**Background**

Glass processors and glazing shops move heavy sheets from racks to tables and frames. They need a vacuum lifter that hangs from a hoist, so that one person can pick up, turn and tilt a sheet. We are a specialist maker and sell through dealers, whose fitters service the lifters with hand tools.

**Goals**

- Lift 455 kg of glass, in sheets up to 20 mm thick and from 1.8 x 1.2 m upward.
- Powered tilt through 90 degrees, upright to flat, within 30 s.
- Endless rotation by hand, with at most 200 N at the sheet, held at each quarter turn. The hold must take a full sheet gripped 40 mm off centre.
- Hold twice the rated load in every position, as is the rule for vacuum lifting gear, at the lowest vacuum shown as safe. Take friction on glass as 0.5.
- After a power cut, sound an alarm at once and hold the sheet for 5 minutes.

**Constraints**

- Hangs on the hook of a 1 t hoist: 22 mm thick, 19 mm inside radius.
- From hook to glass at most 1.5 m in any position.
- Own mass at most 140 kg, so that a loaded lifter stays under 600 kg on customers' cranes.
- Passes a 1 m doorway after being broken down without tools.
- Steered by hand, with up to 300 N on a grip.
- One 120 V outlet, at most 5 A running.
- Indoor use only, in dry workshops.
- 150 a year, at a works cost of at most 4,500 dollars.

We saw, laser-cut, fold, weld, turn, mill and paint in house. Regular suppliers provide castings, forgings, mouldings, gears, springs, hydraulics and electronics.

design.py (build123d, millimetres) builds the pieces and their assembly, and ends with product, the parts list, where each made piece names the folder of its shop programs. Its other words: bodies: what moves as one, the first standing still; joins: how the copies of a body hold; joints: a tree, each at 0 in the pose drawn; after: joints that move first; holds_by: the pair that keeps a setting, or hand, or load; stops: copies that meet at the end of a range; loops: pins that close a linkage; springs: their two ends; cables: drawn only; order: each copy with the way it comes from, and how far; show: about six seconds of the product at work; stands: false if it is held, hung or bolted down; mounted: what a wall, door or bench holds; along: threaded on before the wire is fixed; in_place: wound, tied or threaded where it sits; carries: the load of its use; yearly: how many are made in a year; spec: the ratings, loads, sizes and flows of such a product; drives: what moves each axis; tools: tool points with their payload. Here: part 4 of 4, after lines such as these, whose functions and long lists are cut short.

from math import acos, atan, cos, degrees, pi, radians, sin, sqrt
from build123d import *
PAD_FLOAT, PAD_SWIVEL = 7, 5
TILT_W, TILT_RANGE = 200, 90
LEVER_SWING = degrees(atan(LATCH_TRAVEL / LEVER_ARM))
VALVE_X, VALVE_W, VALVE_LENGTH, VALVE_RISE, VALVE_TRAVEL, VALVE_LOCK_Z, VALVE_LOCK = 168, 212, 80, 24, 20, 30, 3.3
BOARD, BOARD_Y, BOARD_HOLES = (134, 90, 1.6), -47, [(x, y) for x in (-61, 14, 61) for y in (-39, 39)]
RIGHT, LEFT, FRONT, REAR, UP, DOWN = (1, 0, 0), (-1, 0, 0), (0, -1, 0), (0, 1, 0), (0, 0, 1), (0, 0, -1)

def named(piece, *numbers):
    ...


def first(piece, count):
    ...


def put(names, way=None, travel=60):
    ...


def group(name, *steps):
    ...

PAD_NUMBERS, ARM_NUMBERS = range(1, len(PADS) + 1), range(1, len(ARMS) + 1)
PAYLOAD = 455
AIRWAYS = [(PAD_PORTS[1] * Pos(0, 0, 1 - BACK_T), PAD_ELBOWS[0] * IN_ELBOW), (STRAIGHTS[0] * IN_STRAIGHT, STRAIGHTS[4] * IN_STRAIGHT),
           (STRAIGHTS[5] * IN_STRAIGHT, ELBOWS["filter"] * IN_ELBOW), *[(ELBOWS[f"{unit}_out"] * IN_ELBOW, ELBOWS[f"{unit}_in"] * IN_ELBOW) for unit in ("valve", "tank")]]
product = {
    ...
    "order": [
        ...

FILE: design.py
        group("box", put("Control box-1"), put(named("Clinch nut", 1, 2), RIGHT, 20), put(named("Clinch nut", 3, 4, 5), LEFT, 20), put(named("Clinch nut", 6, 7), UP, 20),
              put([*first("Standoff", len(BOARD_HOLES)), "Earth stud-1"], REAR), put("Ring terminal-1", FRONT), put("Earth nut-1", FRONT),
              put("Ring terminal-2", FRONT), put("Ring terminal-4", FRONT), put("Earth nut-3", FRONT),
              put("Power supply-1", FRONT, 140), put(first("Supply screw", 4), REAR), put("@board", FRONT, 140), put(first("Board screw", len(BOARD_HOLES)), FRONT)),
        put("@box", FRONT, 150), put(first("Box screw", 4), FRONT),
        group("battery", put("Battery tray-1"), put("Alarm battery-1", FRONT, 30)),
        put("Battery holder-1", DOWN), put(first("Holder screw", 2), DOWN, 15), put("@battery", DOWN, 56),
        put(first("Cable gland", 5), DOWN, 15), put(first("Lock nut", 5), UP, 15), put("Cable gland-6", RIGHT, 15), put("Lock nut-6", LEFT, 15),
        group("lid", put("Box lid-1"), put("Lid label-1", FRONT), put("Earth stud-2", FRONT), put("Ring terminal-3", REAR), put("Earth nut-2", REAR),
              put(["Green lamp-1", "Red lamp-1", "Buzzer-1"], FRONT), put(first("Lamp nut", 3), REAR),
              put(["Gauge case-1", "Gauge needle-1", "Gauge window-1"], FRONT), put("Gauge nut-1", REAR), put("Mains switch-1", REAR), put("Switch nut-1", FRONT),
              put("Tee fitting-5", REAR), put("Vacuum switch-1", RIGHT, 20)),
        put("@lid", FRONT, 100), put(first("Lid peg", 2), LEFT, 14), put(first("Lid screw", 2), RIGHT, 10),
        put("Plug clip-1", RIGHT), put("Clip screw-1", RIGHT), put("Cord connector-1", DOWN, 45), put("Mains plug-1", UP, 30),
        {"put": ["Hoist hook-1", "Hook swivel-1"], "path": [[0, 0, -21], [-70, 0, 0], [0, 0, 150]]},
    ],
    "show": [
        {"move": {f"float {n}": PAD_FLOAT for n in PAD_NUMBERS}, "seconds": 0.4},
        {"move": {**{f"float {n}": 0 for n in PAD_NUMBERS}, "swivel": 25}, "light": True, "seconds": 0.7},
        {"move": {"latch lever": LEVER_SWING}, "seconds": 0.3}, {"move": {"rotation": 180}, "seconds": 1.8}, {"move": {"latch lever": 0}, "seconds": 0.3},
        {"move": {"tilt": TILT_RANGE}, "seconds": 1.8},
        {"move": {"valve lock": VALVE_LOCK}, "seconds": 0.2}, {"move": {"release": VALVE_TRAVEL}, "seconds": 0.3},
        {"move": {"tilt": 0, "swivel": 0}, "seconds": 1.4},
    ],
    "carries": [{"on": first("Pad back", 8), "newtons": round(PAYLOAD * 9.81)}],
    "stands": False, "mounted": ["Hook swivel-1"],
    "spec": {"grams": 111500, "volts": 120, "watts": 330,  # the mass is an estimate: 110 kg and the hook
             "flows": [{"of": "air", "bar": -0.65, "in": inlet.position, "out": outlet.position, "open": {"release": 0}} for inlet, outlet in AIRWAYS]},
}
